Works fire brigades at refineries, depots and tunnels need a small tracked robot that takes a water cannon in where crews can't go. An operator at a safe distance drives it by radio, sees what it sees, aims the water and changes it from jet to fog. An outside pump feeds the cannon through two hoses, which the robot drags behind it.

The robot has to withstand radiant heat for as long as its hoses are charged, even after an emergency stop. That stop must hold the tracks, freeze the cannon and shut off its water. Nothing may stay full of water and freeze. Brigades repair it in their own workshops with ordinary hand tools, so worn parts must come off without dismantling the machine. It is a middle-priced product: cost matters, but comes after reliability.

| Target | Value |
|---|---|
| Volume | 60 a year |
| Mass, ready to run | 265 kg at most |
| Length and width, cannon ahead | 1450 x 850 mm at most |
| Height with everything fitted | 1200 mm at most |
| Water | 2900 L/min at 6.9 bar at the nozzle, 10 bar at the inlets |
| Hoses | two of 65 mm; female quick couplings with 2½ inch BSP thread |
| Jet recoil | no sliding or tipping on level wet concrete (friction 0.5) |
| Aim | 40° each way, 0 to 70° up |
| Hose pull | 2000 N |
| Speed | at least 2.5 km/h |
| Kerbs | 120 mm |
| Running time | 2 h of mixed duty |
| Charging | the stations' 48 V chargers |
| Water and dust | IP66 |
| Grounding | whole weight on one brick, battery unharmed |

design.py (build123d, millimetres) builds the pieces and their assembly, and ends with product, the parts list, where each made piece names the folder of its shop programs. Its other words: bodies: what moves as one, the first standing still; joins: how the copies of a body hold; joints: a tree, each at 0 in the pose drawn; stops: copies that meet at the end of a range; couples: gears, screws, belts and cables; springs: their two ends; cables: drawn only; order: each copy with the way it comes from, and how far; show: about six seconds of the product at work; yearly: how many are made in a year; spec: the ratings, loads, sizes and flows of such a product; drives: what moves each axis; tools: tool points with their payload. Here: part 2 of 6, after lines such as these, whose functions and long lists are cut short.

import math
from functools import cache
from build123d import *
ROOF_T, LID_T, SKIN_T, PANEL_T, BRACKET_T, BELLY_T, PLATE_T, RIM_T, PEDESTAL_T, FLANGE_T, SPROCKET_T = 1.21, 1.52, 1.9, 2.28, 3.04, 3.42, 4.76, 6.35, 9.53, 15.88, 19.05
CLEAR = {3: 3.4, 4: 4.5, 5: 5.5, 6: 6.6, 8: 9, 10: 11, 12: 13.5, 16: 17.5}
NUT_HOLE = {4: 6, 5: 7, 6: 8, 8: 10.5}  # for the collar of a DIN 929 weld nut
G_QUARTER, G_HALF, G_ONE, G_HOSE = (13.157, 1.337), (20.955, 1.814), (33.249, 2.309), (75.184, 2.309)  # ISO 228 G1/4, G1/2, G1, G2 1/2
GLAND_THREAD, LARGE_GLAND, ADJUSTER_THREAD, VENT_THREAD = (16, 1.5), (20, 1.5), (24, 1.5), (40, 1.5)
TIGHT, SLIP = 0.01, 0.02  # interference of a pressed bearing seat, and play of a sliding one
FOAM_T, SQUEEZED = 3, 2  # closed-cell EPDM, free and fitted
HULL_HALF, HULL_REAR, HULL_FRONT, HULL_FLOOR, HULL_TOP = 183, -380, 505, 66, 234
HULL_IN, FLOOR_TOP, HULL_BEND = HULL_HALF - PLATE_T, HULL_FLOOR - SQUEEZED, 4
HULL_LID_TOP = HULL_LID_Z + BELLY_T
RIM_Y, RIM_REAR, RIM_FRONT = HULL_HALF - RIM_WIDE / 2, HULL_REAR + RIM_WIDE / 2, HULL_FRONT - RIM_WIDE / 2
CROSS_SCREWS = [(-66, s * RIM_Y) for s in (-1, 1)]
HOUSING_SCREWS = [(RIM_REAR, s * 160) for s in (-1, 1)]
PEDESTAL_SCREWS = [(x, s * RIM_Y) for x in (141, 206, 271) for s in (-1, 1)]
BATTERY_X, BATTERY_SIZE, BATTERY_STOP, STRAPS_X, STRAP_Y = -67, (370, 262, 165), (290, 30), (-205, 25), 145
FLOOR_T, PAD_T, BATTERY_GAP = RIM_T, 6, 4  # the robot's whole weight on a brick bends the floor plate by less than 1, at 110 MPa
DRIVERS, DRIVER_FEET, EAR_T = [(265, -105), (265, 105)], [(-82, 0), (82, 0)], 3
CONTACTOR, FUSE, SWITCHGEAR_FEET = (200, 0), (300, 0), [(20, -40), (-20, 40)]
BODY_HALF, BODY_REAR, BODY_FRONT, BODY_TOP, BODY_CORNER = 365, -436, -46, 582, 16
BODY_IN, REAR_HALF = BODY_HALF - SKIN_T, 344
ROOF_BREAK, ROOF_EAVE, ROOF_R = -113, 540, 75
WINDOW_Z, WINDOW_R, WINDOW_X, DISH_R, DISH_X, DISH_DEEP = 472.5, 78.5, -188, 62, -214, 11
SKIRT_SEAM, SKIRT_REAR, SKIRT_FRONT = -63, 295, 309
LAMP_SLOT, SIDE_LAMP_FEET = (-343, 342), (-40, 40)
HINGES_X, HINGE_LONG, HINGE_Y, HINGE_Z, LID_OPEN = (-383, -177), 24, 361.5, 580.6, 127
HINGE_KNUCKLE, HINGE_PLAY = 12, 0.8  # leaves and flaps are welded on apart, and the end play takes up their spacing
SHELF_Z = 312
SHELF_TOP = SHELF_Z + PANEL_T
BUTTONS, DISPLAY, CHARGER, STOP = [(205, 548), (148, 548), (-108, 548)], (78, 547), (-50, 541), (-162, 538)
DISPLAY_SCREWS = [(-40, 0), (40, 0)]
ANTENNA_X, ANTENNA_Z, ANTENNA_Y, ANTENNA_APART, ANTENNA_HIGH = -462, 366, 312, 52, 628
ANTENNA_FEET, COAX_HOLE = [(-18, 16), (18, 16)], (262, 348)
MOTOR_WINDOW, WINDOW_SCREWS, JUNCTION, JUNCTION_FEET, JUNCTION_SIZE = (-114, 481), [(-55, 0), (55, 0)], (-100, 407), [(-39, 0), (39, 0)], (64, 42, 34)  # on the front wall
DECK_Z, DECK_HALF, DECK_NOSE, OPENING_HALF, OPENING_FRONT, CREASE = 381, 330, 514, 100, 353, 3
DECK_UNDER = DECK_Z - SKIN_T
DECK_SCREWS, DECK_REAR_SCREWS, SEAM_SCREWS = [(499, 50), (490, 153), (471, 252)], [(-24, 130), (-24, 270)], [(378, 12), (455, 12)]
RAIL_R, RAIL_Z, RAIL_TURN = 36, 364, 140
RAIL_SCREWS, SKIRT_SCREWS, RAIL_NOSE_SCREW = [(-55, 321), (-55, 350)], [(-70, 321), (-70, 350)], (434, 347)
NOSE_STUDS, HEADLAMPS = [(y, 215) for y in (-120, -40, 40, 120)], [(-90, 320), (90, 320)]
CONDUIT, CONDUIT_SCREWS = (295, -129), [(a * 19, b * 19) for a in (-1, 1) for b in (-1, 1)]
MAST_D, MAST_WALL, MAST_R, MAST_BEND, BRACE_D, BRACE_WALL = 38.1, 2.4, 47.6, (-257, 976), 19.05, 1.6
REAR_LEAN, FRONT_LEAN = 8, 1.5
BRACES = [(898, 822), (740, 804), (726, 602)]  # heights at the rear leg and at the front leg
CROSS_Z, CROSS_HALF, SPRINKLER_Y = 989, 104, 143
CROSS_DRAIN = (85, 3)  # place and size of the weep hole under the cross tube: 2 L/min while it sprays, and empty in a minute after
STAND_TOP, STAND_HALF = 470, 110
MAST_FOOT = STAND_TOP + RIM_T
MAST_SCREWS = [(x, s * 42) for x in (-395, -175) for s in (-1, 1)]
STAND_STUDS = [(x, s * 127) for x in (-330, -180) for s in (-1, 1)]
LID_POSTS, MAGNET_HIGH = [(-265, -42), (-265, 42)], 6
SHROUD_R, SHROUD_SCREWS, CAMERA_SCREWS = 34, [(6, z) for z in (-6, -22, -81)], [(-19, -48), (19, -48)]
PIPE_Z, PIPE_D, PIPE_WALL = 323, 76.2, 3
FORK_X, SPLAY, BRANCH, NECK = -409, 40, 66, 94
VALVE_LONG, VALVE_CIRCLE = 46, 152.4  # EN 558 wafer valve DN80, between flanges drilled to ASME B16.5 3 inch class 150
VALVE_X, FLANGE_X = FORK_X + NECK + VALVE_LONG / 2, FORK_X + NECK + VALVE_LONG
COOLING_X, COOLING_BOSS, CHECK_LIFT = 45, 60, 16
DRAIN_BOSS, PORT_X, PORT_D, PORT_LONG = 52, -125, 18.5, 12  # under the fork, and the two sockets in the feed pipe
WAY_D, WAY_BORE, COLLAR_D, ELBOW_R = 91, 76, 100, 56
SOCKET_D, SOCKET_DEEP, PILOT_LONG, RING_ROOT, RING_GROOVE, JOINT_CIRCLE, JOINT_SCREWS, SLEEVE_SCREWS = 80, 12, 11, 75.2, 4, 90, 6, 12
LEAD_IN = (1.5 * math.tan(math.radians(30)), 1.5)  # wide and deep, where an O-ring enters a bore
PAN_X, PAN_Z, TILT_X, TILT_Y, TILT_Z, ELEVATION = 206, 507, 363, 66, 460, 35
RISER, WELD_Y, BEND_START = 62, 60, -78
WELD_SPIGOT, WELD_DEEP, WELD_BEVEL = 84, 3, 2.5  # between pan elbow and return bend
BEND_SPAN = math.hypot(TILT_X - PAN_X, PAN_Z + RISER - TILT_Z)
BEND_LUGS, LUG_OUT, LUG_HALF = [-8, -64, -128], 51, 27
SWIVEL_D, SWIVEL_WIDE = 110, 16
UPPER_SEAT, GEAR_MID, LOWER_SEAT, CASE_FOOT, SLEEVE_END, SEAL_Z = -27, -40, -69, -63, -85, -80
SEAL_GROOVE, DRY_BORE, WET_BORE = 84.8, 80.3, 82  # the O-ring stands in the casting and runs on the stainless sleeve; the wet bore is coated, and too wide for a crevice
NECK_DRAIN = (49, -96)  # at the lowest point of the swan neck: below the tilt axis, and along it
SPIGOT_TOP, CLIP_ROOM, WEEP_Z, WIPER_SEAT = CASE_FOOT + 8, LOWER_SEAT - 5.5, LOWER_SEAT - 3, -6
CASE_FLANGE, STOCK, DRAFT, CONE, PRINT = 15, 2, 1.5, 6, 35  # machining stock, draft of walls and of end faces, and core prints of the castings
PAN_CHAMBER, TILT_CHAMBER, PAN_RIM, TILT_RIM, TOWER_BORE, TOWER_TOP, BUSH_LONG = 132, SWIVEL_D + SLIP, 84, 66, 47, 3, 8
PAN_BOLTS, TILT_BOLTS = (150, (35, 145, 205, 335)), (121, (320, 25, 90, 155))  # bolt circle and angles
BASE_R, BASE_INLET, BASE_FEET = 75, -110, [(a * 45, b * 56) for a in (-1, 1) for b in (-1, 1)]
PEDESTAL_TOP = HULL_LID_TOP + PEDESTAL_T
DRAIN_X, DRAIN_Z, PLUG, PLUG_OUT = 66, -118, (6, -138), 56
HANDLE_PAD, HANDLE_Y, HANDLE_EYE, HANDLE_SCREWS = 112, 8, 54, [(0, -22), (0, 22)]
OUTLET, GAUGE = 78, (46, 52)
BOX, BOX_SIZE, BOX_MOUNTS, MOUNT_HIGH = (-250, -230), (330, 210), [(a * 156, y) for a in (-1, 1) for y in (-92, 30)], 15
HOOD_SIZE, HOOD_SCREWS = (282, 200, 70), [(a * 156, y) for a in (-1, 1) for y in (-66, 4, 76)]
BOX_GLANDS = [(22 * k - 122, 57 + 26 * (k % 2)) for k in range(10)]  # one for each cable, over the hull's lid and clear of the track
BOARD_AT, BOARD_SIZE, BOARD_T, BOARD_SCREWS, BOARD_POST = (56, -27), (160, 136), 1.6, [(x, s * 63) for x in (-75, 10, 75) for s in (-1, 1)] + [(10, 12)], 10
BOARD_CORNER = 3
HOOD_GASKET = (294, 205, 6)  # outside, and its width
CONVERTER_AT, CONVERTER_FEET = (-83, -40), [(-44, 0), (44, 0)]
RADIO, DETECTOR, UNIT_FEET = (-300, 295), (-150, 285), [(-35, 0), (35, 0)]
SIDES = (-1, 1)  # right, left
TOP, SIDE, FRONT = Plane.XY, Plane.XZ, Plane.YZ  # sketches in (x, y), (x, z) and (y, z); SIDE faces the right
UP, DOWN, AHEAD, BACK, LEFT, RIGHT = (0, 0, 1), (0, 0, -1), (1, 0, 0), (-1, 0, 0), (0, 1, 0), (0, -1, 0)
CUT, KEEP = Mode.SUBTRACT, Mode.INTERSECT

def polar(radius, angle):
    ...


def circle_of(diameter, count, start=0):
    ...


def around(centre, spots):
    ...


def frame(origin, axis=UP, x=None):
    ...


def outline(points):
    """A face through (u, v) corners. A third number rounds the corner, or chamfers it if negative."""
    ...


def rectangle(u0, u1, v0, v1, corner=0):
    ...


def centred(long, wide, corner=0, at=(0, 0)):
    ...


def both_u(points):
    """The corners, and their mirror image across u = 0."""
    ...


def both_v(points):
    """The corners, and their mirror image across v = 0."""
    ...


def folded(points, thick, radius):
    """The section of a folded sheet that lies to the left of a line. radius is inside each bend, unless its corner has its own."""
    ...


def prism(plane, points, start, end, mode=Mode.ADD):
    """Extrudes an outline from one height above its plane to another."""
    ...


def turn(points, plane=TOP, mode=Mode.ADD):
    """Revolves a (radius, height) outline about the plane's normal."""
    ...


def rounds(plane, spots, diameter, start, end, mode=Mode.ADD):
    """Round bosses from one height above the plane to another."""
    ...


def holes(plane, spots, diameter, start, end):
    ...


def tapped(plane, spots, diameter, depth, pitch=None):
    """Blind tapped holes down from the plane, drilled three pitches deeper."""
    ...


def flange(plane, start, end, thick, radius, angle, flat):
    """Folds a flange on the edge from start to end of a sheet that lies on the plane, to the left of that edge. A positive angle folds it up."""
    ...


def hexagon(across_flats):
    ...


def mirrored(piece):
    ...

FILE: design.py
@cache
def make_pedestal():
    with BuildPart() as pedestal:
        prism(TOP, centred(164, 2 * HULL_HALF - 5, 10, (PAN_X, 0)), HULL_LID_TOP, PEDESTAL_TOP)
        holes(TOP, PEDESTAL_SCREWS, CLEAR[6], HULL_LID_TOP, PEDESTAL_TOP)
        with Locations(frame((PAN_X, 0, HULL_LID_TOP), DOWN, AHEAD)), Locations(*BASE_FEET):
            CounterSinkHole(CLEAR[10] / 2, 11.4, counter_sink_angle=90)
    return pedestal.part


@cache
def make_tow_eye():
    """DIN 580 M16."""
    with BuildPart() as eye:
        turn([(0, -27), (8, -27, -1), (8, 0), (17.5, 0), (17.5, 6), (11, 13), (0, 13)])
        with Locations(SIDE * Pos(0, 31)):
            Torus(24.5, 6.4)
    return eye.part


BATTERY_Z = FLOOR_TOP + BATTERY_GAP
BATTERY_TOP = BATTERY_Z + BATTERY_SIZE[2]
BATTERY_POLES = [(-70, 116), (70, 116)]


@cache
def make_battery():
    long, wide, high = BATTERY_SIZE
    with BuildPart() as battery:
        prism(TOP, centred(long, wide, 8), 0, high)
        rounds(FRONT, BATTERY_POLES, 18, long / 2, long / 2 + 14)
    return battery.part


@cache
def make_battery_pad():
    with BuildPart() as pad:
        prism(TOP, centred(*BATTERY_SIZE[:2], 8), 0, PAD_T)
        prism(TOP, centred(BATTERY_SIZE[0] - 50, BATTERY_SIZE[1] - 50, 8), 0, PAD_T, CUT)
    return pad.part


@cache
def make_battery_strap():
    wall, top = BATTERY_SIZE[1] / 2 + 3, BATTERY_TOP - FLOOR_TOP
    with BuildPart() as strap:
        prism(FRONT, folded([(-STRAP_Y - 9, 0), (-wall, 0), (-wall, top), (wall, top), (wall, 0), (STRAP_Y + 9, 0)], PANEL_T, 2), -18, 18)
        holes(TOP, [(0, s * STRAP_Y) for s in SIDES], CLEAR[6], 0, PANEL_T)
    return strap.part


@cache
def make_battery_stop():
    """Welded across the floor plate at each end of the battery, as its rib."""
    wide, high = BATTERY_STOP
    with BuildPart() as stop:
        prism(FRONT, both_u([(wide / 2, 0), (wide / 2, high, -8)]), -RIM_T / 2, RIM_T / 2)
    return stop.part


def bought_box(size, feet, thread):
    """The case of a bought unit that stands on z = 0 and is screwed on from below."""
    prism(TOP, centred(*size[:2], 5), 0, size[2])
    tapped(frame((0, 0, 0), DOWN, AHEAD), [(u, -v) for u, v in feet], thread, 9)


def eared_box(size, feet):
    """The case of a bought unit that sits on two M5 studs."""
    prism(TOP, centred(*size[:2], 5), 0, size[2])
    for u, v in feet:
        prism(TOP, centred(18, 18, 3, (u, v)), 0, EAR_T)
    holes(TOP, feet, CLEAR[5], 0, EAR_T)


@cache
def make_motor_driver():
    with BuildPart() as driver:
        eared_box((150, 95, 30), DRIVER_FEET)
        with Locations(*[(0, y, 33) for y in range(-40, 41, 10)]):
            Box(130, 3, 6)
    return driver.part


@cache
def make_contactor():
    with BuildPart() as contactor:
        eared_box((58, 66, 16), SWITCHGEAR_FEET)
        rounds(TOP, [(0, 0)], 54, 16, 62)
        rounds(TOP, [(-13, 0), (13, 0)], 9, 62, 76)
    return contactor.part


@cache
def make_fuse():
    with BuildPart() as fuse:
        eared_box((100, 66, 30), SWITCHGEAR_FEET)
        rounds(TOP, [(-31, 0), (31, 0)], 9, 30, 44)
    return fuse.part


@cache
def make_isolator():
    """z = 0 lies on the inside of the hull's wall, against which its own gasket seals."""
    with BuildPart() as isolator:
        turn([(0, -52), (28, -52, 3), (28, 0), (15, 0), (15, 14), (13.5, 14), (13.5, 18), (0, 18)])
        prism(TOP, centred(26, 7, 3), 18, 32)
        rounds(TOP, [(-14, 0), (14, 0)], 9, -62, -52)
    return isolator.part


@cache
def make_control_breaker():
    with BuildPart() as breaker:
        prism(TOP, centred(26, 36, 2), -44, 0)
        turn([(0, 0), (6, 0), (6, 12), (4.5, 12), (4.5, 20, 2), (0, 20)])
    return breaker.part


# ---- Rear housing

ROOF_SLOPE = (BODY_TOP - ROOF_EAVE) / (BODY_FRONT - ROOF_BREAK)
CORNER_AXIS = Axis((BODY_REAR + BODY_CORNER + SKIN_T, BODY_CORNER - BODY_IN, 0), UP)


def round_ended(rear, centre, radius):
    """A window along the housing's side, round at the front."""
    return both_v([(rear, radius), (centre + radius, radius, radius)])


@cache
def make_right_housing_side():
    window, top = SIDE.shift_origin((0, 0, WINDOW_Z)), BODY_TOP - 3
    with BuildPart() as side:
        prism(TOP, folded([(BODY_REAR, -REAR_HALF), (BODY_REAR, -BODY_HALF), (BODY_FRONT, -BODY_HALF)], SKIN_T, BODY_CORNER), SKIRT_REAR, top)
        prism(SIDE, [(BODY_REAR - 1, SKIRT_REAR), (CORNER_AXIS.position.X, SKIRT_REAR), (SKIRT_SEAM - 1, SKIRT_FRONT), (SKIRT_SEAM - 1, 361), (BODY_FRONT, 385), (BODY_FRONT, ROOF_EAVE - 3),
                     (ROOF_BREAK - 0.5, top, ROOF_R - 3), (BODY_REAR - 1, top)], 0, BODY_HALF, KEEP)
        prism(window, round_ended(BODY_REAR - 1, WINDOW_X, WINDOW_R), 0, BODY_HALF, CUT)
        prism(SIDE, centred(100, 19, 9.5, LAMP_SLOT), 0, BODY_HALF, CUT)
        for x in HINGES_X:
            prism(SIDE, centred(HINGE_LONG + 1, 7, at=(x, top)), 0, BODY_HALF, CUT)
        holes(SIDE, SKIRT_SCREWS, CLEAR[4], 0, BODY_HALF)
    return side.part


@cache
def make_left_housing_side():
    return mirrored(make_right_housing_side())


def side_dish(sunk, rear):
    """The hollow of a side panel, so much further in. Its sketches lie along the panel, z inward from the housing's outside."""
    levels = ((WINDOW_X, WINDOW_R, SKIN_T), (DISH_X, DISH_R, DISH_DEEP))
    return Solid.make_loft([(TOP.offset(deep + sunk) * outline(round_ended(rear, x - sunk / 8, r + sunk / 4))).outer_wire() for x, r, deep in levels], ruled=True)


def side_skin(rim, flange_long):
    """The dished sheet inside a rim, wrapped round the rear corner."""
    rear, corner = CORNER_AXIS.position.X, Axis((CORNER_AXIS.position.X, 0, BODY_CORNER + SKIN_T), LEFT)
    with BuildPart() as skin:
        prism(TOP, rim, SKIN_T, SKIN_T + LID_T)
        add(side_dish(LID_T, rear))
        add(side_dish(0, rear), mode=CUT)
        revolve(skin.faces().sort_by(Axis.X)[0], corner, 90)
        extrude(skin.faces().sort_by(Axis.Z)[-1], flange_long, dir=UP)
    return skin.part


@cache
def make_side_panel():
    return side_skin(round_ended(CORNER_AXIS.position.X, WINDOW_X, WINDOW_R + 12), BODY_IN - BODY_CORNER - REAR_HALF - 0.15)  # a root gap to the rear panel


@cache
def make_front_wall():
    inner = BODY_FRONT - SKIN_T
    with BuildPart() as wall:
        prism(FRONT, rectangle(-BODY_IN, BODY_IN, DECK_Z + 4, ROOF_EAVE - 1), inner, BODY_FRONT)
        prism(FRONT, centred(92, 92, 8, MOTOR_WINDOW), inner, BODY_FRONT, CUT)  # the pan motor draws back through it
        holes(FRONT, around(MOTOR_WINDOW, WINDOW_SCREWS) + around(JUNCTION, JUNCTION_FEET), NUT_HOLE[5], inner, BODY_FRONT)
    return wall.part


@cache
def make_window_cover():
    with BuildPart() as cover:
        prism(TOP, centred(128, 102, 8), 0, SKIN_T)
        holes(TOP, WINDOW_SCREWS, CLEAR[5], 0, SKIN_T)
    return cover.part


@cache
def make_junction_box():
    with BuildPart() as box:
        eared_box(JUNCTION_SIZE, JUNCTION_FEET)
    return box.part


@cache
def make_reflector():
    with BuildPart() as reflector:
        turn([(0, 0), (27, 0), (27, 3, 1.5), (0, 3)])
    return reflector.part


@cache
def make_control_strip():
    edge, inner = WINDOW_Z + WINDOW_R, BODY_REAR + SKIN_T
    with BuildPart() as strip:
        prism(FRONT, both_u([(REAR_HALF, BODY_TOP), (REAR_HALF, edge), (262, edge, 6), (240, 514, 10)]), BODY_REAR, inner)
        holes(FRONT, [*BUTTONS, STOP], 22.3, BODY_REAR, inner)  # IEC 60947 22 mm panel holes
        holes(FRONT, [CHARGER], 30.3, BODY_REAR, inner)
        prism(FRONT, centred(70, 32, 1, DISPLAY), BODY_REAR, inner, CUT)
        holes(FRONT, around(DISPLAY, DISPLAY_SCREWS), CLEAR[3], BODY_REAR, inner)
    return strip.part


@cache
def make_rear_panel():
    sunk, lap, inner = BODY_REAR + DISH_DEEP, BODY_REAR + SKIN_T, BODY_REAR + PANEL_T
    line = [(lap, BODY_TOP - 8), (lap, WINDOW_Z + WINDOW_R), (sunk, WINDOW_Z + DISH_R), (sunk, WINDOW_Z - DISH_R), (BODY_REAR, WINDOW_Z - WINDOW_R),
            (BODY_REAR, HULL_LID_TOP), (RIM_REAR + 12, HULL_LID_TOP)]
    with BuildPart() as panel:
        prism(SIDE, folded(line, PANEL_T, 2), -REAR_HALF, REAR_HALF)
        prism(FRONT, both_u([(0, 512), (228, 512, 8), (228, BODY_TOP), (REAR_HALF, BODY_TOP), (REAR_HALF, SKIRT_REAR), (HULL_HALF, 262), (HULL_HALF, HULL_TOP), (146, HULL_TOP),
                             (146, 262), (94, 275, 10), (94, 383, 40), (0, 383)]), BODY_REAR, RIM_REAR + 12, KEEP)
        holes(TOP, HOUSING_SCREWS, CLEAR[6], HULL_LID_TOP, HULL_LID_TOP + PANEL_T)
        holes(FRONT, [p for s in SIDES for p in around((s * ANTENNA_Y, ANTENNA_Z), ANTENNA_FEET)], NUT_HOLE[5], BODY_REAR, inner)
        holes(FRONT, [(s * COAX_HOLE[0], COAX_HOLE[1]) for s in SIDES], 14, BODY_REAR, inner)
    return panel.part


@cache
def make_housing_gusset():
    """Stiffens a foot of the rear panel."""
    rear, sole = BODY_REAR + PANEL_T, HULL_LID_TOP + PANEL_T
    with BuildPart() as gusset:
        prism(SIDE, [(rear, sole, -4), (RIM_REAR + 12, sole), (RIM_REAR + 12, sole + 8), (rear + 8, 325), (rear, 325)], -BRACKET_T / 2, BRACKET_T / 2)
    return gusset.part


@cache
def make_shelf():
    """The same on both sides, turned over. On the left, the valve's actuator stands in its notch."""
    with BuildPart() as shelf:
        prism(TOP, [(BODY_REAR + PANEL_T, -BODY_IN, BODY_CORNER), (-85, -BODY_IN), (-85, -188, 8), (-228, -188, 4), (-228, -250, 8), (-352, -250, 8), (-352, -188, 4),
                    (BODY_REAR + PANEL_T, -188)], SHELF_Z, SHELF_TOP)
        holes(TOP, [(LAMP_SLOT[0] + u, 13 - BODY_IN) for u in SIDE_LAMP_FEET] + [(x, -y) for c in (RADIO, DETECTOR) for x, y in around(c, UNIT_FEET)], CLEAR[5], SHELF_Z, SHELF_TOP)
        holes(TOP, around(BOX, BOX_MOUNTS), CLEAR[5], SHELF_Z, SHELF_TOP)
    return shelf.part


def leg_x(z, rear):
    """Where a leg of the mast passes that height."""
    lean, way = (REAR_LEAN, -1) if rear else (FRONT_LEAN, 1)
    return MAST_BEND[0] + way * (MAST_R / math.cos(math.radians(lean)) + (MAST_BEND[1] - z) * math.tan(math.radians(lean)))


@cache
def make_right_lid():
    rear, front, gap = leg_x(BODY_TOP, True), leg_x(BODY_TOP, False), MAST_D / 2 + 2
    with BuildPart() as lid:
        prism(SIDE, folded([(BODY_REAR, BODY_TOP), (ROOF_BREAK, BODY_TOP), (BODY_FRONT + 1, ROOF_EAVE - ROOF_SLOPE)], ROOF_T, ROOF_R), 1, HINGE_Y)
        prism(TOP, [(BODY_REAR, -HINGE_Y, BODY_CORNER), (0, -HINGE_Y), (0, 0), (BODY_REAR, 0)], 0, 600, KEEP)
        prism(TOP, centred(2 * gap + 16, 2 * gap, gap, (rear + 8, 0)), BODY_TOP, 600, CUT)
        prism(TOP, both_v([(front - 100, 0.5), (front - gap, 13), (front - gap + 6, gap, 8), (front + gap, gap, gap - 1)]), BODY_TOP, 600, CUT)  # clears the lowest brace as the lid lifts
        for x in HINGES_X:
            prism(TOP, centred(HINGE_LONG + 1, 9, at=(x, -HINGE_Y)), BODY_TOP, 600, CUT)
    return lid.part


@cache
def make_left_lid():
    return mirrored(make_right_lid())


@cache
def make_hinge_leaf():
    """A weld-on hinge along x; y points into the housing."""
    half, wall, fork = HINGE_LONG / 2, HINGE_Y - BODY_IN, (HINGE_KNUCKLE + HINGE_PLAY) / 2
    with BuildPart() as leaf:
        rounds(FRONT, [(0, 0)], 7, -half, half)
        prism(FRONT, rectangle(wall, wall + 2, -17, 0), -half, half)
        holes(FRONT, [(0, 0)], 7.6, -fork, fork)
        holes(FRONT, [(0, 0)], 2.5, -half, half)
    return leaf.part


@cache
def make_hinge_flap():
    half, under, knuckle = HINGE_LONG / 2, BODY_TOP - HINGE_Z, HINGE_KNUCKLE / 2
    with BuildPart() as flap:
        rounds(FRONT, [(0, 0)], 7, -knuckle, knuckle)
        prism(FRONT, rectangle(0, 5, under - 2, under), -knuckle, knuckle)
        prism(FRONT, rectangle(4.5, 24, under - 2, under), -half, half)
        holes(FRONT, [(0, 0)], 2.56, -knuckle, knuckle)
    return flap.part


@cache
def make_antenna_bracket():
    """Origin: on its shelf, against the rear panel."""
    plane, bend, half = TOP.offset(-PANEL_T), 2 + PANEL_T, 44
    with BuildPart() as bracket:
        prism(plane, [(-44, bend - half), (-bend - 3, bend - half), (-bend - 3, -32), (-bend, -32), (-bend, 32), (-bend - 3, 32), (-bend - 3, half - bend), (-44, half - bend)], 0, PANEL_T)
        flange(plane, (-bend, -32), (-bend, 32), PANEL_T, 2, 90, 24)
        flange(plane, (-44, bend - half), (-bend - 3, bend - half), PANEL_T, 2, 90, 24)
        flange(plane, (-bend - 3, half - bend), (-44, half - bend), PANEL_T, 2, 90, 24)
        prism(SIDE, [(-45, 9), (-14, 27), (-45, 27)], -half, half, CUT)
        holes(TOP, [(ANTENNA_X - BODY_REAR, s * ANTENNA_APART / 2) for s in SIDES], 16.5, -PANEL_T, 0)
        holes(FRONT, ANTENNA_FEET, CLEAR[5], -PANEL_T, 0)
    return bracket.part


@cache
def make_antenna():
    spring = [p for z in range(36, 98, 5) for p in ((10.5, z), (10.5, z + 3), (9, z + 3), (9, z + 5))]
    with BuildPart() as antenna:
        turn([(0, -24), (4, -24), (4, -14), (8, -14), (8, 0), (10, 0), (10, 14), (11.5, 14), (11.5, 36), *spring, (12, 101), (12, 130, -1.5), (10.5, 130),
              (10.5, ANTENNA_HIGH - 24), (12.5, ANTENNA_HIGH - 24), (12.5, ANTENNA_HIGH, 3), (0, ANTENNA_HIGH)])
    return antenna.part


@cache
def make_grommet(hole, wall):
    r = hole / 2
    with BuildPart() as grommet:
        turn([(r - 2.5, 2), (r + 3, 2, 1), (r + 3, 0), (r, 0), (r, -wall), (r + 1, -wall), (r, -wall - 2), (r - 2.5, -wall - 2)])
    return grommet.part


@cache
def make_button():
    with BuildPart() as button:
        turn([(0, -30), (11, -30), (11, 0), (13, 0), (13, 3, -1), (8.5, 3), (8.5, 6, 1), (0, 6)])
    return button.part


@cache
def make_stop_button():
    with BuildPart() as button:
        turn([(0, -42), (11, -42), (11, 3), (14, 3), (14, 12), (9, 12), (9, 17), (18, 17), (18, 28, 5), (0, 30)])
    return button.part


@cache
def make_stop_guard():
    with BuildPart() as guard:
        prism(SIDE, both_u([(23, 0), (23, 26), (20.5, 26), (20.5, 3)]), -21, 21)
        holes(TOP, [(0, 0)], 22, 0, 3)
    return guard.part


@cache
def make_charge_socket():
    with BuildPart() as socket:
        turn([(0, -30), (15, -30), (15, 0), (21, 0), (21, 5), (17, 5), (17, 15), (0, 15)])
        prism(TOP, both_u([(0, -31, 5), (17, -10), (17, 10), (0, 31, 5)]), 0, 3)  # the ears of its flange, and their screw heads
        rounds(TOP, [(0, s * 23.5) for s in SIDES], 4.5, 3, 4.5)
    return socket.part


@cache
def make_socket_cap():
    with BuildPart() as cap:
        turn([(17, 11), (21, 11), (21, 27, 3), (0, 27), (0, 15), (17, 15)])
        with Locations((-28, 8, 22)):
            Torus(9, 1.6)
    return cap.part


@cache
def make_display():
    with BuildPart() as display:
        prism(TOP, centred(69.6, 31.6, 1), -22, 0)
        prism(TOP, centred(88, 40, 3), 0, 6)
        prism(TOP, centred(58, 26, 1), 5, 6, CUT)
        holes(TOP, DISPLAY_SCREWS, 3, 0, 5)
    return display.part


@cache
def make_side_lamp():
    with BuildPart() as lamp:
        bought_box((112, 20, 42), [(u, 0) for u in SIDE_LAMP_FEET], 5)
        rounds(SIDE, [(u, LAMP_SLOT[1] - SHELF_TOP) for u in range(-40, 41, 16)], 11, -12, 12)
    return lamp.part


@cache
def make_headlamp():
    with BuildPart() as lamp:
        turn([(0, -16), (8, -16), (8, 0), (34, 0), (36, 22, 2), (31, 22), (31, 20), (0, 24)])
    return lamp.part


# ---- Deck

NOSE_FACE, NOSE_TOP = HULL_FRONT + BRACKET_T, DECK_UNDER - PLATE_T
NOSE_LINE = [(420, -BODY_IN), (452, -BODY_IN, 5), (NOSE_FACE, -165), (NOSE_FACE, 0)]
CREASE_LINE = [(DECK_NOSE, 0), (OPENING_FRONT - 13, -OPENING_HALF)]


def on_ridge(x, y):
    """The plane on top of the deck's raised nose at that spot."""
    side = 1 if y > 0 else -1
    start, end = (Vector(u, -side * v, DECK_UNDER) for u, v in CREASE_LINE)
    normal = Vector(UP).rotate(Axis((0, 0, 0), end - start), side * CREASE)
    lift = -(Vector(x, y, DECK_UNDER) - start).dot(normal) / normal.Z
    return frame((x, y, DECK_UNDER + lift), normal).offset(SKIN_T)


def deck_half():
    plane = TOP.offset(DECK_UNDER)
    prism(plane, [(BODY_FRONT + 1, -DECK_HALF), (DECK_NOSE, -DECK_HALF), *CREASE_LINE, (BODY_FRONT + 1, -OPENING_HALF)], 0, SKIN_T)
    flange(plane, *CREASE_LINE, SKIN_T, 2, CREASE, 100)
    prism(TOP, [(BODY_FRONT + 1, -DECK_HALF, 3), (470, -DECK_HALF, 3), (484, -262, 400), (504, -155, 400), (DECK_NOSE, -0.5), (OPENING_FRONT, -0.5), (OPENING_FRONT, -OPENING_HALF + 16, 8),
                CREASE_LINE[1], (BODY_FRONT + 1, -OPENING_HALF)], 0, 400, KEEP)
    holes(plane, [(x, -y) for x, y in DECK_SCREWS + DECK_REAR_SCREWS], CLEAR[5], 0, SKIN_T)


@cache
def make_right_deck():
    with BuildPart() as deck:
        deck_half()
        holes(TOP, [CONDUIT], 30, DECK_UNDER, DECK_Z)
        holes(TOP, around(CONDUIT, CONDUIT_SCREWS), CLEAR[4], DECK_UNDER, DECK_Z)
    return deck.part


@cache
def make_left_deck():
    with BuildPart() as half:
        deck_half()
    with BuildPart() as deck:
        add(half.part.mirror(SIDE))
        for spot in SEAM_SCREWS:
            holes(on_ridge(*spot), [(0, 0)], CLEAR[5], -3, 1)
    return deck.part


@cache
def make_seam_strap():
    rear, front = OPENING_FRONT + 3, SEAM_SCREWS[-1][0] + 9
    right, left = (on_ridge(rear, s * 20).offset(-SKIN_T) for s in SIDES)
    along = left.z_dir.cross(right.z_dir).normalized()
    section = frame(on_ridge(rear, 0).offset(-SKIN_T).origin, along, LEFT)
    drop = 22 * left.z_dir.Y / left.z_dir.dot(section.y_dir)
    with BuildPart() as strap:
        prism(section, folded([(22, -drop), (0, 0), (-22, -drop)], PANEL_T, 2), 0, front - rear)
        for spot in SEAM_SCREWS:
            holes(on_ridge(*spot), [(0, 0)], NUT_HOLE[5], -6, 0)
    return strap.part


@cache
def make_conduit_plate():
    with BuildPart() as plate:
        prism(TOP, centred(50, 50, 4), 0, BRACKET_T)
        holes(TOP, [(0, 0)], 30, 0, BRACKET_T)
        holes(TOP, CONDUIT_SCREWS, CLEAR[4], 0, BRACKET_T)
    return plate.part


@cache
def make_deck_socket():
    with BuildPart() as socket:
        turn([(0, -24), (12, -24), (12, -10), (15, -10), (15, 0), (17, 0), (17, 2, -1), (11, 2), (11, 5), (0, 5)])
    return socket.part


@cache
def make_right_rail():
    back = RAIL_R * math.tan(math.radians(RAIL_TURN / 2))
    lip = polar(back + 6, 90 - RAIL_TURN)
    with BuildPart() as rail:
        prism(FRONT, folded([(lip[0] - BODY_HALF, RAIL_Z + back + lip[1]), (-BODY_HALF, RAIL_Z + back), (-BODY_HALF, 300)], SKIN_T, RAIL_R - SKIN_T), SKIRT_SEAM, 470)
        prism(SIDE, [(SKIRT_SEAM, SKIRT_FRONT), (448, 338), (453, RAIL_Z), (463, 402), (BODY_FRONT + 2, 402), (BODY_FRONT + 2, 384), (SKIRT_SEAM, 360)], 0, BODY_HALF, KEEP)
        prism(SIDE, rectangle(SKIRT_SEAM, BODY_FRONT + 2, 360, 402), 0, DECK_HALF, CUT)
        holes(SIDE, RAIL_SCREWS, CLEAR[4], BODY_IN, BODY_HALF)
        holes(SIDE, [RAIL_NOSE_SCREW], CLEAR[6], BODY_IN, BODY_HALF)
    return rail.part


@cache
def make_left_rail():
    return mirrored(make_right_rail())


CROSS_WEB, LOOM_HOLE = BODY_FRONT + 4, (-125, 325)


@cache
def make_cross_member():
    plane, bend = FRONT.offset(CROSS_WEB), 3 + BRACKET_T
    low, high, end = HULL_LID_TOP + bend, DECK_UNDER - bend, BODY_IN - bend
    with BuildPart() as member:
        prism(plane, both_u([(HULL_HALF, low), (HULL_HALF, low + 12), (end - 20, 313), (end, 313), (end, 360), (DECK_HALF, 364), (DECK_HALF, high), (OPENING_HALF, high), (OPENING_HALF, high - 10),
                             (52, high - 10, 5), (52, 272, 48)]), 0, BRACKET_T)
        flange(plane, (-HULL_HALF, low), (HULL_HALF, low), BRACKET_T, 3, -90, 33)
        for start, stop in (((DECK_HALF, high), (OPENING_HALF, high)), ((-OPENING_HALF, high), (-DECK_HALF, high))):
            flange(plane, start, stop, BRACKET_T, 3, 90, 24)
        for start, stop in (((end, 313), (end, 360)), ((-end, 360), (-end, 313))):
            flange(plane, start, stop, BRACKET_T, 3, -90, 34)
        holes(plane, [LOOM_HOLE], 40, 0, BRACKET_T)
        holes(TOP, CROSS_SCREWS, CLEAR[6], HULL_LID_TOP, low)
        holes(TOP, [(x, s * y) for x, y in DECK_REAR_SCREWS for s in SIDES], NUT_HOLE[5], high, DECK_UNDER)
        holes(SIDE, RAIL_SCREWS + SKIRT_SCREWS, NUT_HOLE[4], -BODY_IN, BODY_IN)
    return member.part

@cache
def make_nose():
    along = (Vector(NOSE_LINE[1][:2]) - Vector(NOSE_LINE[2])).normalized()
    wing = frame((*NOSE_LINE[2], 0), along.cross(Vector(UP)), along)
    with BuildPart() as nose:
        prism(TOP, folded(NOSE_LINE, BRACKET_T, 3), 200, NOSE_TOP)
        prism(FRONT, rectangle(-400, -145, 180, 290, 10), 400, 520, CUT)
        prism(wing, [(21, 280), (21, 290), (52, 338, 20), (260, 338), (260, 280)], -10, 60, CUT)  # over the track
        prism(wing, [(171, NOSE_TOP), (187, RAIL_Z - 2), (260, RAIL_Z - 2), (260, NOSE_TOP)], -10, 60, CUT)  # under the rail
        mirror(about=SIDE)
        holes(FRONT, NOSE_STUDS, CLEAR[6], HULL_FRONT, NOSE_FACE)
        holes(FRONT, HEADLAMPS, 16.3, HULL_FRONT, NOSE_FACE)
        holes(SIDE, [RAIL_NOSE_SCREW], NUT_HOLE[6], -BODY_IN, BODY_IN)
    return nose.part


@cache
def make_nose_plate():
    with BuildPart() as plate:
        prism(TOP, both_v([(NOSE_FACE, 165), (474, 296), (444, 296, 5), (474, 160, 20)]), NOSE_TOP, DECK_UNDER)
        holes(TOP, [(x, s * y) for x, y in DECK_SCREWS for s in SIDES], 5, NOSE_TOP, DECK_UNDER)
    return plate.part


# ---- Mast. The hoop carries the cooling water from its rear foot to the cross tube; its front leg empties through a drain valve, and the cross tube through a weep hole.


def leg(rear):
    """A plane across a leg where the bend ends; its normal runs up the leg."""
    u, v = polar(MAST_R, 180 - REAR_LEAN if rear else FRONT_LEAN)
    return frame((MAST_BEND[0] + u, 0, MAST_BEND[1] + v), (v, 0, -u) if rear else (-v, 0, u), (-u, 0, -v) if rear else (u, 0, v))


LEG_LONG = 515


@cache
def make_mast_hoop():
    with BuildPart() as hoop:
        for rear in (True, False):
            turn(rectangle(MAST_D / 2 - MAST_WALL, MAST_D / 2, -LEG_LONG, 0), leg(rear))
        with BuildSketch(leg(True)):
            Circle(MAST_D / 2)
            Circle(MAST_D / 2 - MAST_WALL, mode=CUT)
        revolve(axis=Axis((MAST_BEND[0], 0, MAST_BEND[1]), LEFT), revolution_arc=180 - REAR_LEAN - FRONT_LEAN)
        split(bisect_by=TOP.offset(MAST_FOOT))
        holes(SIDE, [(MAST_BEND[0], CROSS_Z)], MAST_D, -MAST_D, MAST_D)
    return hoop.part


def brace_line(number):
    rear, front = (Vector(leg_x(z, back), 0, z) for z, back in zip(BRACES[number], (True, False)))
    return frame(rear, front - rear, LEFT), (front - rear).length


def brace(number):
    plane, long = brace_line(number)
    with BuildPart() as tube:
        turn(rectangle(BRACE_D / 2 - BRACE_WALL, BRACE_D / 2, 0, long))
        for rear in (True, False):
            holes(Plane(plane.location.inverse() * leg(rear).location), [(0, 0)], MAST_D, -LEG_LONG, 0)
    return tube.part


@cache
def make_upper_brace():
    return brace(0)


@cache
def make_middle_brace():
    return brace(1)


@cache
def make_lower_brace():
    return brace(2)


@cache
def make_cross_tube():
    with BuildPart() as tube:
        turn(rectangle(MAST_D / 2 - MAST_WALL, MAST_D / 2, -CROSS_HALF, CROSS_HALF))
        holes(FRONT, [(0, 0)], 9, 0, MAST_D)  # water from the hoop
        holes(FRONT, [(0, CROSS_DRAIN[0])], CROSS_DRAIN[1], -MAST_D, 0)
    return tube.part


NIPPLE = SPRINKLER_Y - CROSS_HALF - 10


@cache
def make_tube_plug():
    pilot, thread = MAST_D / 2 - MAST_WALL - 0.1, G_HALF[0] / 2
    with BuildPart() as plug:
        turn([(6, -5), (pilot, -5, -0.8), (pilot, 0), (MAST_D / 2, 0), (MAST_D / 2, 6, -2), (9, 6), (9, 11), (thread, 11), (thread, NIPPLE, -1.3), (6, NIPPLE)])
    return plug.part


@cache
def make_pipe_elbow():
    """G1/2 female both ends, opening to +x and +z."""
    with BuildPart() as elbow:
        Sphere(13.4)
        for plane in (FRONT, TOP):
            turn([(0, 0), (13, 0), (13, 17), (15, 17), (15, 23), (0, 23)], plane)
        for plane in (FRONT, TOP):
            turn([(0, -6), (6, -6), (6, 9), (G_HALF[0] / 2, 9), (G_HALF[0] / 2, 23), (0, 23)], plane, CUT)
    return elbow.part


@cache
def make_sprinkler():
    with BuildPart() as head:
        prism(SIDE, both_u([(10, 6), (9.5, 28, 8), (3, 48), (3, 53), (0, 53)]), -2, 2)
        prism(SIDE, both_u([(6, 12), (6, 28, 5), (0, 41)]), -2, 2, CUT)
        turn([(5, -12), (G_HALF[0] / 2, -12), (G_HALF[0] / 2, 0), (12, 0), (12, 4), (8, 10), (5, 12)])
        holes(TOP, [(0, 0)], 10, -12, 12.5)
        rounds(TOP, [(0, 0)], 31, 52, 53.5)
        holes(TOP, circle_of(29, 12), 3.5, 52, 53.5)
    return head.part


@cache
def make_mast_foot():
    with BuildPart() as foot:
        prism(TOP, rectangle(-412, -158, -58, 58, 10), STAND_TOP, MAST_FOOT)
        holes(TOP, MAST_SCREWS, CLEAR[8], STAND_TOP, MAST_FOOT)
        holes(TOP, [(leg_x(MAST_FOOT, True), 0)], G_HALF[0], STAND_TOP, MAST_FOOT)
        holes(TOP, [(leg_x(MAST_FOOT, False), 0)], G_QUARTER[0], STAND_TOP, MAST_FOOT)
    return foot.part


POST_HIGH = BODY_TOP - MAGNET_HIGH - MAST_FOOT


@cache
def make_lid_post():
    """Props a lid's free edge, and carries the magnet that keeps it shut."""
    with BuildPart() as post:
        rounds(TOP, [(0, 0)], 12.7, 0, POST_HIGH)
        tapped(TOP.offset(POST_HIGH), [(0, 0)], 4, 8)
    return post.part


@cache
def make_lid_magnet():
    with BuildPart() as magnet:
        turn([(0, -6.5), (2, -6.5), (2, 0), (11, 0), (11, MAGNET_HIGH, 1), (0, MAGNET_HIGH)])
    return magnet.part


@cache
def make_right_mast_stand():
    wall, under = STAND_HALF - BELLY_T, STAND_TOP - BELLY_T
    with BuildPart() as stand:
        prism(FRONT, folded([(-141, HULL_LID_TOP), (-wall, HULL_LID_TOP), (-wall, under), (-26, under)], BELLY_T, HULL_BEND), -412, -158)
        prism(SIDE, [(-413, 240), (-345, 240), (-345, 275), (-412, 440), (-413, 440)], 0, 150, CUT)
        prism(SIDE, rectangle(VALVE_X - 21, VALVE_X + 21, 200, PIPE_Z + 24, 20), 0, 150, CUT)  # over the valve's neck
        holes(SIDE, [(-215, 400)], 70, 0, 150)
        holes(TOP, STAND_STUDS, CLEAR[8], HULL_LID_TOP, HULL_LID_TOP + BELLY_T)
        holes(TOP, MAST_SCREWS, NUT_HOLE[8], under, STAND_TOP)
    return stand.part


@cache
def make_left_mast_stand():
    return mirrored(make_right_mast_stand())


HOSE_D, HOSE_AXIS, HOSE_ROOT, BARB_END = 17, 16, 16, 38  # the hose is 10 inside


@cache
def make_hose_elbow():
    """G1/2 male to a barbed 10 mm tail that points along +x."""
    barbs = [p for x in range(HOSE_ROOT + 4, BARB_END, 6) for p in ((4.9, x), (5.5, x))]
    with BuildPart() as elbow:
        turn([(0, -6), (G_HALF[0] / 2, -6), (G_HALF[0] / 2, 0), (13, 0), (13, 6), (10, 6), (10, 26, 4), (0, 26)])
        turn([(0, 0), (6, 0), (6, HOSE_ROOT), (4.9, HOSE_ROOT), *barbs, (4.9, BARB_END), (0, BARB_END)], FRONT.shift_origin((0, 0, HOSE_AXIS)))
        holes(TOP, [(0, 0)], 10, -6, 20)
        holes(FRONT, [(0, HOSE_AXIS)], 8, 0, BARB_END)
    return elbow.part


@cache
def make_hose_ferrule():
    """Crimped onto the hose and onto the neck of its elbow."""
    neck = HOSE_ROOT - 2.5
    with BuildPart() as ferrule:
        turn([(6, neck), (HOSE_D / 2 + 1, neck, 1), (HOSE_D / 2 + 1, BARB_END), (HOSE_D / 2, BARB_END), (HOSE_D / 2, HOSE_ROOT), (6, HOSE_ROOT)])
    return ferrule.part


# The camera's pieces stand on the front leg where its bend ends.
CAMERA_FACE = MAST_D / 2 + BRACKET_T


@cache
def make_camera_bracket():
    inner = SHROUD_R - BRACKET_T
    with BuildPart() as bracket:
        prism(TOP, folded([(-2, inner), (MAST_D / 2, inner), (MAST_D / 2, -inner), (-2, -inner)], BRACKET_T, 3.1), -98, 0)
        holes(SIDE, SHROUD_SCREWS, NUT_HOLE[4], -SHROUD_R, SHROUD_R)
        holes(FRONT, CAMERA_SCREWS, NUT_HOLE[4], MAST_D / 2, CAMERA_FACE)
    return bracket.part


@cache
def make_camera_shroud():
    with BuildPart() as shroud:
        prism(FRONT, folded([(-SHROUD_R, -110), (-SHROUD_R, SHROUD_R), (SHROUD_R, SHROUD_R), (SHROUD_R, -110)], LID_T, SHROUD_R), -1, 101)
        prism(SIDE, [(-1, -107), (29, -107, 15), (101, -46, 40), (101, 40), (-1, 40)], -40, 40, KEEP)
        prism(FRONT, both_u([(0, 0), (70, 40)]), -1, 20, CUT)  # clears the hoop
        holes(SIDE, SHROUD_SCREWS, CLEAR[4], -40, 40)
    return shroud.part


@cache
def make_camera():
    with BuildPart() as camera:
        turn([(0, CAMERA_FACE), (26, CAMERA_FACE), (26, 45), (33, 55), (33, 110), (0, 110)], FRONT)
        prism(FRONT, rectangle(-25, 25, -55, 0, 5), CAMERA_FACE, CAMERA_FACE + 4)
        holes(FRONT, CAMERA_SCREWS, CLEAR[4], CAMERA_FACE, CAMERA_FACE + 4)
        rounds(SIDE, [(105, 0)], 4.5, -34.5, 34.5)  # heads of the two screws of its front ring
    return camera.part


@cache
def make_camera_visor():
    with BuildPart() as visor:
        turn([(0, 110), (34, 110), (34, 140), (31.5, 140), (31.5, 122), (12, 122), (12, 124), (0, 125)], FRONT)
        for s in SIDES:  # the seam of its halves
            prism(FRONT, centred(2, 2.5, at=(s * 34, 0)), 110, 140)
        prism(SIDE, [(126, -40), (150, -40), (150, 36), (142, 36), (126, 6, 20)], -40, 40, CUT)
    return visor.part


# ---- Electronics box, radio and gas detector

BOX_Z = SHELF_TOP + MOUNT_HIGH


def gasket_track():
    long, wide, band = HOOD_GASKET
    return Face(outline(centred(long, wide, band + 2)).outer_wire(), [outline(centred(long - 2 * band, wide - 2 * band, 2)).outer_wire()])


@cache
def make_box_base():
    with BuildPart() as base:
        prism(TOP, centred(*BOX_SIZE, 5), 0, RIM_T)
        extrude(TOP.offset(RIM_T) * gasket_track(), -SQUEEZED, dir=UP, mode=CUT)
        holes(TOP, BOX_MOUNTS + around(CONVERTER_AT, CONVERTER_FEET), CLEAR[5], 0, RIM_T)
        holes(TOP, HOOD_SCREWS, 5, 0, RIM_T)
        holes(TOP, around(BOARD_AT, BOARD_SCREWS), 3, 0, RIM_T)
        holes(TOP, BOX_GLANDS, GLAND_THREAD[0], 0, RIM_T)
    return base.part


@cache
def make_box_gasket():
    with BuildPart() as gasket:
        extrude(gasket_track(), FOAM_T, dir=UP)
    return gasket.part


@cache
def make_box_hood():
    """Its two sides are welded on, watertight."""
    long, wide, high = HOOD_SIZE
    x, y = long / 2 - LID_T, wide / 2 - LID_T
    with BuildPart() as hood:
        prism(SIDE, folded([(-long / 2 - 23, 0), (-x, 0), (-x, high - LID_T), (x, high - LID_T), (x, 0), (long / 2 + 23, 0)], LID_T, 2), -y, y)
        for u, v in BOX_MOUNTS:  # clear of the mounts' screws
            prism(TOP, centred(24, 14, at=(u + math.copysign(5, u), v)), 0, LID_T, CUT)
        holes(TOP, HOOD_SCREWS, CLEAR[5], 0, LID_T)
    return hood.part


@cache
def make_hood_side():
    long, _, high = HOOD_SIZE
    with BuildPart() as side:
        prism(SIDE, both_u([(long / 2 + 5, 0), (long / 2 + 5, 3), (long / 2, 8), (long / 2, high, 2 + LID_T)]), -LID_T / 2, LID_T / 2)
    return side.part


@cache
def make_rubber_mount():
    with BuildPart() as mount:
        turn([(0, -8), (2.5, -8), (2.5, 0), (8, 0), (8, MOUNT_HIGH), (0, MOUNT_HIGH)])
        tapped(TOP.offset(MOUNT_HIGH), [(0, 0)], 5, 7)
    return mount.part


@cache
def make_board_post():
    with BuildPart() as post:
        prism(TOP, hexagon(5.5), 0, BOARD_POST)
        rounds(TOP, [(0, 0)], 3, -4.5, 0)
        tapped(TOP.offset(BOARD_POST), [(0, 0)], 3, 6)
    return post.part


@cache
def make_controller_board():
    with BuildPart() as board:
        prism(TOP, centred(*BOARD_SIZE, BOARD_CORNER), 0, BOARD_T)
        holes(TOP, BOARD_SCREWS, 3.2, 0, BOARD_T)
    return board.part


@cache
def make_converter():
    with BuildPart() as converter:
        bought_box((104, 72, 34), CONVERTER_FEET, 5)
    return converter.part


@cache
def make_radio():
    with BuildPart() as radio:
        bought_box((130, 70, 90), UNIT_FEET, 5)
        rounds(FRONT, [(y, z) for y in (-15, 15) for z in (35, 65)], 12, -77, -65)
    return radio.part


@cache
def make_gas_detector():
    with BuildPart() as detector:
        bought_box((110, 80, 100), UNIT_FEET, 5)
        rounds(SIDE, [(x, 40) for x in (-30, 0, 30)], 22, 40, 50)
    return detector.part


# ---- Castings. Each is a blank with its machining stock, less its sand core, less what the mill takes.

PAN = frame((PAN_X, 0, PAN_Z), UP, AHEAD)
TILT = frame((TILT_X, TILT_Y, TILT_Z), RIGHT, DOWN)
BARREL = frame((TILT_X, 0, TILT_Z), (polar(1, ELEVATION)[0], 0, polar(1, ELEVATION)[1]), LEFT)
BEND_ANGLE = math.degrees(math.atan2(PAN_X - TILT_X, TILT_Z - PAN_Z - RISER)) % 360
BASE_PIPE, BASE_SOLE = PIPE_Z - PAN_Z, PEDESTAL_TOP - PAN_Z


def pipe(diameter, points, radius):
    """A round run through (x, z) points, bent square to the radius at each corner."""
    line = [Vector(x, 0, z) for x, z in points]
    ways = [(b - a).normalized() for a, b in zip(line, line[1:])]
    start = line[0]
    for corner, way, following in zip(line[1:], ways, ways[1:] + [None]):
        end = corner - way * (radius if following else 0)
        if (end - start).length > 1e-6:
            rounds(frame(start, way, LEFT), [(0, 0)], diameter, 0, (end - start).length)
        if following:
            revolve(Face(Wire.make_circle(diameter / 2, frame(end, way, LEFT))), Axis(end + following * radius, way.cross(following)), 90)
            start = corner + following * radius


def drafted(plane, points, below, above):
    """A boss that narrows both ways from the mould's parting."""
    for reach, way in ((below, -1), (above, 1)):
        extrude(plane * outline(points), reach, dir=plane.z_dir * way, taper=DRAFT)


def collar(plane, long=16, neck=(42, 32)):
    """The thickened end of a waterway; the plane is its face and looks out."""
    turn([(0, STOCK + CONE), (COLLAR_D / 2, STOCK), (COLLAR_D / 2, -long), (neck[0], -neck[1]), (0, -neck[1])], plane)


def weld_end(plane):
    turn([(0, STOCK + CONE), (WAY_D / 2, STOCK), (0, STOCK)], plane)


def face_off(plane, diameter, high=STOCK + CONE):
    holes(plane, [(0, 0)], diameter, 0, high)


def joint_face(plane, screws=JOINT_SCREWS):
    """The face, pilot socket and screw holes that every sleeve, adapter and spigot fits."""
    face_off(plane, COLLAR_D + 2)
    turn([(0, 0), (SOCKET_D / 2 + LEAD_IN[0], 0), (SOCKET_D / 2, -LEAD_IN[1]), (SOCKET_D / 2, -SOCKET_DEEP), (0, -SOCKET_DEEP)], plane, CUT)
    tapped(plane, circle_of(JOINT_CIRCLE, screws), 4, 10)


def weld_spigot(play=0):
    """The outline that centres the two halves of the swan neck, with a flat on +x that clocks them."""
    radius = WELD_SPIGOT / 2 + play
    with BuildSketch(mode=Mode.PRIVATE) as spigot:
        Circle(radius)
        add(outline(rectangle(radius - 1.5, WAY_D, -radius, radius)), mode=CUT)
        fillet([corner for corner in spigot.vertices() if corner.X > 0], 8)
    return spigot.sketch_local


def weld_bevel(plane):
    rim = WAY_D / 2
    turn([(rim - WELD_BEVEL, 0), (rim + 1, -WELD_BEVEL - 1), (rim + 1, 0)], plane, CUT)


def bolt_spots(bolts, turned=0):
    return [polar(bolts[0] / 2, angle - turned) for angle in bolts[1]]


def branch(side):
    way = (*polar(1, 180 - side * SPLAY), 0)
    return frame((0, 0, 0), way, UP).offset(BRANCH)


VALVE_BOLTS, FORK_DRAIN = circle_of(VALVE_CIRCLE, 4, 45), frame((0, 0, -DRAIN_BOSS), DOWN, AHEAD)


def y_piece_blank():
    with BuildPart() as blank:
        Sphere(WAY_D / 2 + 2)
        for side in SIDES:
            rounds(branch(side), [(0, 0)], WAY_D, -BRANCH, 0)
            collar(branch(side))
        rounds(FRONT, [(0, 0)], WAY_D + 1, 0, NECK)
        drafted(TOP, rectangle(NECK - 20, NECK + STOCK + 2, -76, 76), 74, 74)
        for a, b in [(a, b) for a in SIDES for b in SIDES]:
            prism(FRONT, [(a * 80, b * 60), (a * 80, b * 80), (a * 60, b * 80)], 0, 2 * NECK, CUT)
        turn([(0, 0), (19, 0), (17, COOLING_BOSS + STOCK), (0, COOLING_BOSS + STOCK)], TOP.shift_origin((COOLING_X, 0, 0)))
        turn([(0, -20), (14, -20), (13, STOCK), (0, STOCK)], FORK_DRAIN)
    return blank.part


def y_piece_core():
    with BuildPart() as core:
        Sphere(WAY_BORE / 2 + 2)
        for side in SIDES:
            rounds(branch(side), [(0, 0)], WAY_BORE, -BRANCH, PRINT)
        rounds(FRONT, [(0, 0)], WAY_BORE + 0.6, 0, NECK + PRINT)
    return core.part


@cache
def make_y_piece():
    boss = TOP.shift_origin((COOLING_X, 0, 0)).offset(COOLING_BOSS)
    with BuildPart() as piece:
        add(y_piece_blank())
        add(y_piece_core(), mode=CUT)
        for side in SIDES:
            joint_face(branch(side))
        face_off(FRONT.offset(NECK), 220)
        holes(FRONT, VALVE_BOLTS, 16, NECK - 21, NECK)
        face_off(boss, 40)
        holes(boss, [(0, 0)], G_HALF[0], -30, 0)
        face_off(FORK_DRAIN, 30)
        holes(FORK_DRAIN, [(0, 0)], G_QUARTER[0], -16, 0)
    return piece.part


def bearing_end(rim, spigot=None):
    """The flange on which a gear housing sits, and its spigot if it has one, as cast."""
    face, back, slope = CASE_FOOT + STOCK, CASE_FOOT - CASE_FLANGE, 0.12
    top = [(0, face + slope * rim)]
    if spigot:
        edge = spigot / 2 + STOCK
        top = [(0, SPIGOT_TOP + STOCK + slope * edge), (edge, SPIGOT_TOP + STOCK), (edge, face + slope * (rim - edge))]
    turn([*top, (rim, face), (rim, back), (52, back - slope * (rim - 52), 4), (43, back - 14), (0, back - 14)])


def bearing_core():
    turn([(0, CASE_FOOT + 11 + PRINT), (50, CASE_FOOT + 11 + PRINT), (50, LOWER_SEAT + 3), (37, LOWER_SEAT - 2), (0, LOWER_SEAT - 2)])


def bearing_seat(weep, spigot=None):
    """The sliding seat of the lower 6916, room for the circlip, and the groove of the running O-ring. What passes the O-ring leaves by a weep hole."""
    seat, dry, wet = (SWIVEL_D + SLIP) / 2, DRY_BORE / 2, WET_BORE / 2
    upper, lower = SEAL_Z + RING_GROOVE / 2, SEAL_Z - RING_GROOVE / 2
    step = [(spigot / 2 - 0.03, CASE_FOOT), (spigot / 2 - 0.03, SPIGOT_TOP, -0.8)] if spigot else []
    turn([(0, 0), (90, 0), (90, CASE_FOOT), *step, (seat, SPIGOT_TOP if spigot else CASE_FOOT, -0.8), (seat, LOWER_SEAT), (47, LOWER_SEAT), (47, CLIP_ROOM), (dry + LEAD_IN[0], CLIP_ROOM),
          (dry, CLIP_ROOM - LEAD_IN[1]), (dry, upper), (SEAL_GROOVE / 2, upper), (SEAL_GROOVE / 2, lower), (wet, lower), (wet, SLEEVE_END - 1), (0, SLEEVE_END - 1)], mode=CUT)
    holes(weep, [(0, 0)], 4, 45, 90)


def radial(angle, z):
    """A plane through the axis at that height, which faces outward at the angle."""
    return frame((0, 0, z), (*polar(1, angle), 0), UP)


BASE_WEEP, BEND_WEEP = radial(90, WEEP_Z), radial(-BEND_ANGLE, WEEP_Z)  # to the left, and straight down


BASE_FACES = {"inlet": frame((BASE_INLET, 0, BASE_PIPE), BACK, UP), "drain": frame((DRAIN_X, 0, DRAIN_Z), AHEAD, UP),
              "plug": frame((PLUG[0], -PLUG_OUT, PLUG[1]), RIGHT, UP), "sole": frame((0, 0, BASE_SOLE), DOWN, AHEAD)}


def monitor_base_blank():
    with BuildPart() as blank:
        pipe(WAY_D, [(0, CASE_FOOT), (0, BASE_PIPE), (BASE_INLET, BASE_PIPE)], BASE_R)
        turn([(0, -40), (17, -40), (17, STOCK), (0, STOCK + 1)], BASE_FACES["drain"])
        turn([(0, -30), (25, -30), (24, STOCK), (0, STOCK)], BASE_FACES["plug"])
        bearing_end(PAN_RIM, PAN_CHAMBER)
        collar(BASE_FACES["inlet"])
        drafted(SIDE, rectangle(-62, 62, BASE_SOLE - STOCK - 1.5, BASE_SOLE + 14), 72, 72)
        drafted(SIDE, [(-58, BASE_SOLE + 5), (58, BASE_SOLE + 5), (20, DRAIN_Z - 30), (-58, BASE_PIPE - 20)], 6, 6)
        drafted(SIDE, rectangle(-27, -15, BASE_SOLE + 5, BASE_PIPE + 10), 40, 40)
    return blank.part


def monitor_base_core():
    with BuildPart() as core:
        pipe(WAY_BORE, [(0, LOWER_SEAT + 3), (0, BASE_PIPE), (BASE_INLET - PRINT, BASE_PIPE)], BASE_R)
        bearing_core()
    return core.part


@cache
def make_monitor_base():
    with BuildPart() as base:
        add(monitor_base_blank())
        add(monitor_base_core(), mode=CUT)
        bearing_seat(BASE_WEEP, PAN_CHAMBER)
        holes(TOP, bolt_spots(PAN_BOLTS), 6, CASE_FOOT - CASE_FLANGE - 3, CASE_FOOT)
        for name, size in (("drain", 40), ("plug", 52), ("sole", 200)):
            face_off(BASE_FACES[name], size)
        joint_face(BASE_FACES["inlet"])
        holes(BASE_FACES["drain"], [(0, 0)], G_HALF[0], -34, 0)
        holes(BASE_FACES["plug"], [(0, 0)], G_ONE[0], -32, 0)
        holes(BASE_FACES["sole"], BASE_FEET, 10, -15, 0)
    return base.part


ELBOW_FOOT = frame((0, 0, 0), DOWN, AHEAD)
PAN_ELBOW_FACES = {"weld": frame((WELD_Y, 0, RISER), AHEAD, UP), "pad": frame((HANDLE_Y, 0, HANDLE_PAD), UP, AHEAD)}
PAD_POCKET, PAD_POCKET_FLOOR = rectangle(-21, 21, 93, 105, 4), 2
ELBOW_LUG, COLLAR_SCREW = frame((0, 56, 64), LEFT, AHEAD), radial(105, 12).offset(COLLAR_D / 2)


def pan_elbow_blank():
    with BuildPart() as blank:
        pipe(WAY_D, [(0, 0), (0, RISER), (WELD_Y + WELD_DEEP + STOCK, RISER)], ELBOW_R)
        weld_end(PAN_ELBOW_FACES["weld"].offset(WELD_DEEP))
        collar(ELBOW_FOOT, 16, (40, 24))
        drafted(SIDE, rectangle(HANDLE_Y - 15, HANDLE_Y + 15, 66, HANDLE_PAD + STOCK + 1), 30, 30)
        drafted(SIDE, centred(24, 30, at=(0, ELBOW_LUG.origin.Z)), ELBOW_LUG.origin.Y, 1)
    return blank.part


def pan_elbow_core():
    with BuildPart() as core:
        pipe(WAY_BORE, [(0, -PRINT), (0, RISER), (WELD_Y + PRINT, RISER)], ELBOW_R)
    return core.part


@cache
def make_pan_elbow():
    with BuildPart() as elbow:
        add(pan_elbow_blank())
        add(pan_elbow_core(), mode=CUT)
        joint_face(ELBOW_FOOT, SLEEVE_SCREWS)
        face_off(PAN_ELBOW_FACES["weld"].offset(WELD_DEEP), 100)
        extrude(PAN_ELBOW_FACES["weld"] * (outline(centred(100, 100, 49)) - weld_spigot()), WELD_DEEP, dir=AHEAD, mode=CUT)
        weld_bevel(PAN_ELBOW_FACES["weld"])
        face_off(PAN_ELBOW_FACES["pad"], 72)
        tapped(PAN_ELBOW_FACES["pad"], HANDLE_SCREWS, 5, 11)
        prism(FRONT, PAD_POCKET, HANDLE_Y - 16, PAD_POCKET_FLOOR, CUT)
        tapped(ELBOW_LUG, [(0, 0)], 5, 10)
        tapped(COLLAR_SCREW, [(0, 0)], 3, 6)
    return elbow.part


BEND_END = frame((BEND_SPAN, 0, TILT_Y - WELD_Y), UP, AHEAD)
BEND_SOCKET = frame(BEND_END.origin, UP, (*polar(1, 180 - BEND_ANGLE), 0))
BEND_LUG_FACE = frame((BEND_SPAN + LUG_OUT, LUG_HALF, 0), LEFT, UP)
BEND_DRAIN = radial(-BEND_ANGLE, NECK_DRAIN[1]).offset(NECK_DRAIN[0])


def return_run(diameter, start, end):
    """Half a turn between two straights."""
    rounds(TOP, [(0, 0)], diameter, BEND_START, start)
    revolve(Face(Wire.make_circle(diameter / 2, frame((0, 0, BEND_START), DOWN, BEND_DRAIN.z_dir))), Axis((BEND_SPAN / 2, 0, BEND_START), RIGHT), 180)
    rounds(TOP, [(BEND_SPAN, 0)], diameter, BEND_START, BEND_END.origin.Z + end)


def return_bend_blank():
    x, _, z = BEND_DRAIN.origin
    with BuildPart() as blank:
        drafted(SIDE, rectangle(x - 15, x + 13, z - 16, z + 20), 60, 1)  # the pad of the drain valve, drawn out to the mould's parting
        split(bisect_by=BEND_DRAIN.offset(STOCK), keep=Keep.BOTTOM)
        return_run(WAY_D, CASE_FOOT, STOCK)
        weld_end(BEND_END)
        bearing_end(TILT_RIM)
        for z in BEND_LUGS:
            drafted(SIDE, rectangle(BEND_SPAN + 12, BEND_SPAN + LUG_OUT + 10, z - 9, z + 9), LUG_HALF, 3)
    return blank.part


def return_bend_core():
    with BuildPart() as core:
        return_run(WAY_BORE, LOWER_SEAT + 3, PRINT)
        bearing_core()
    return core.part


@cache
def make_return_bend():
    seat = CASE_FOOT - CASE_FLANGE
    with BuildPart() as bend:
        add(return_bend_blank())
        add(return_bend_core(), mode=CUT)
        bearing_seat(BEND_WEEP)
        face_off(BEND_END, 100)
        extrude(BEND_SOCKET * weld_spigot(0.08), WELD_DEEP + 0.2, dir=DOWN, mode=CUT)
        weld_bevel(BEND_END)
        holes(TOP, bolt_spots(TILT_BOLTS, BEND_ANGLE), CLEAR[6], seat, CASE_FOOT)
        holes(TOP, bolt_spots(TILT_BOLTS, BEND_ANGLE), 12, seat - 4, seat + 1)
        tapped(BEND_LUG_FACE, [(z, 0) for z in BEND_LUGS], 5, 10)
        face_off(BEND_DRAIN, 22)
        holes(BEND_DRAIN, [(0, 0)], G_QUARTER[0], -16, 0)
    return bend.part


OUTLET_FACES = {"mouth": frame((OUTLET, 0, TILT_Y), AHEAD, LEFT), "gauge": frame((GAUGE[0], GAUGE[1], TILT_Y - 2), LEFT, AHEAD)}
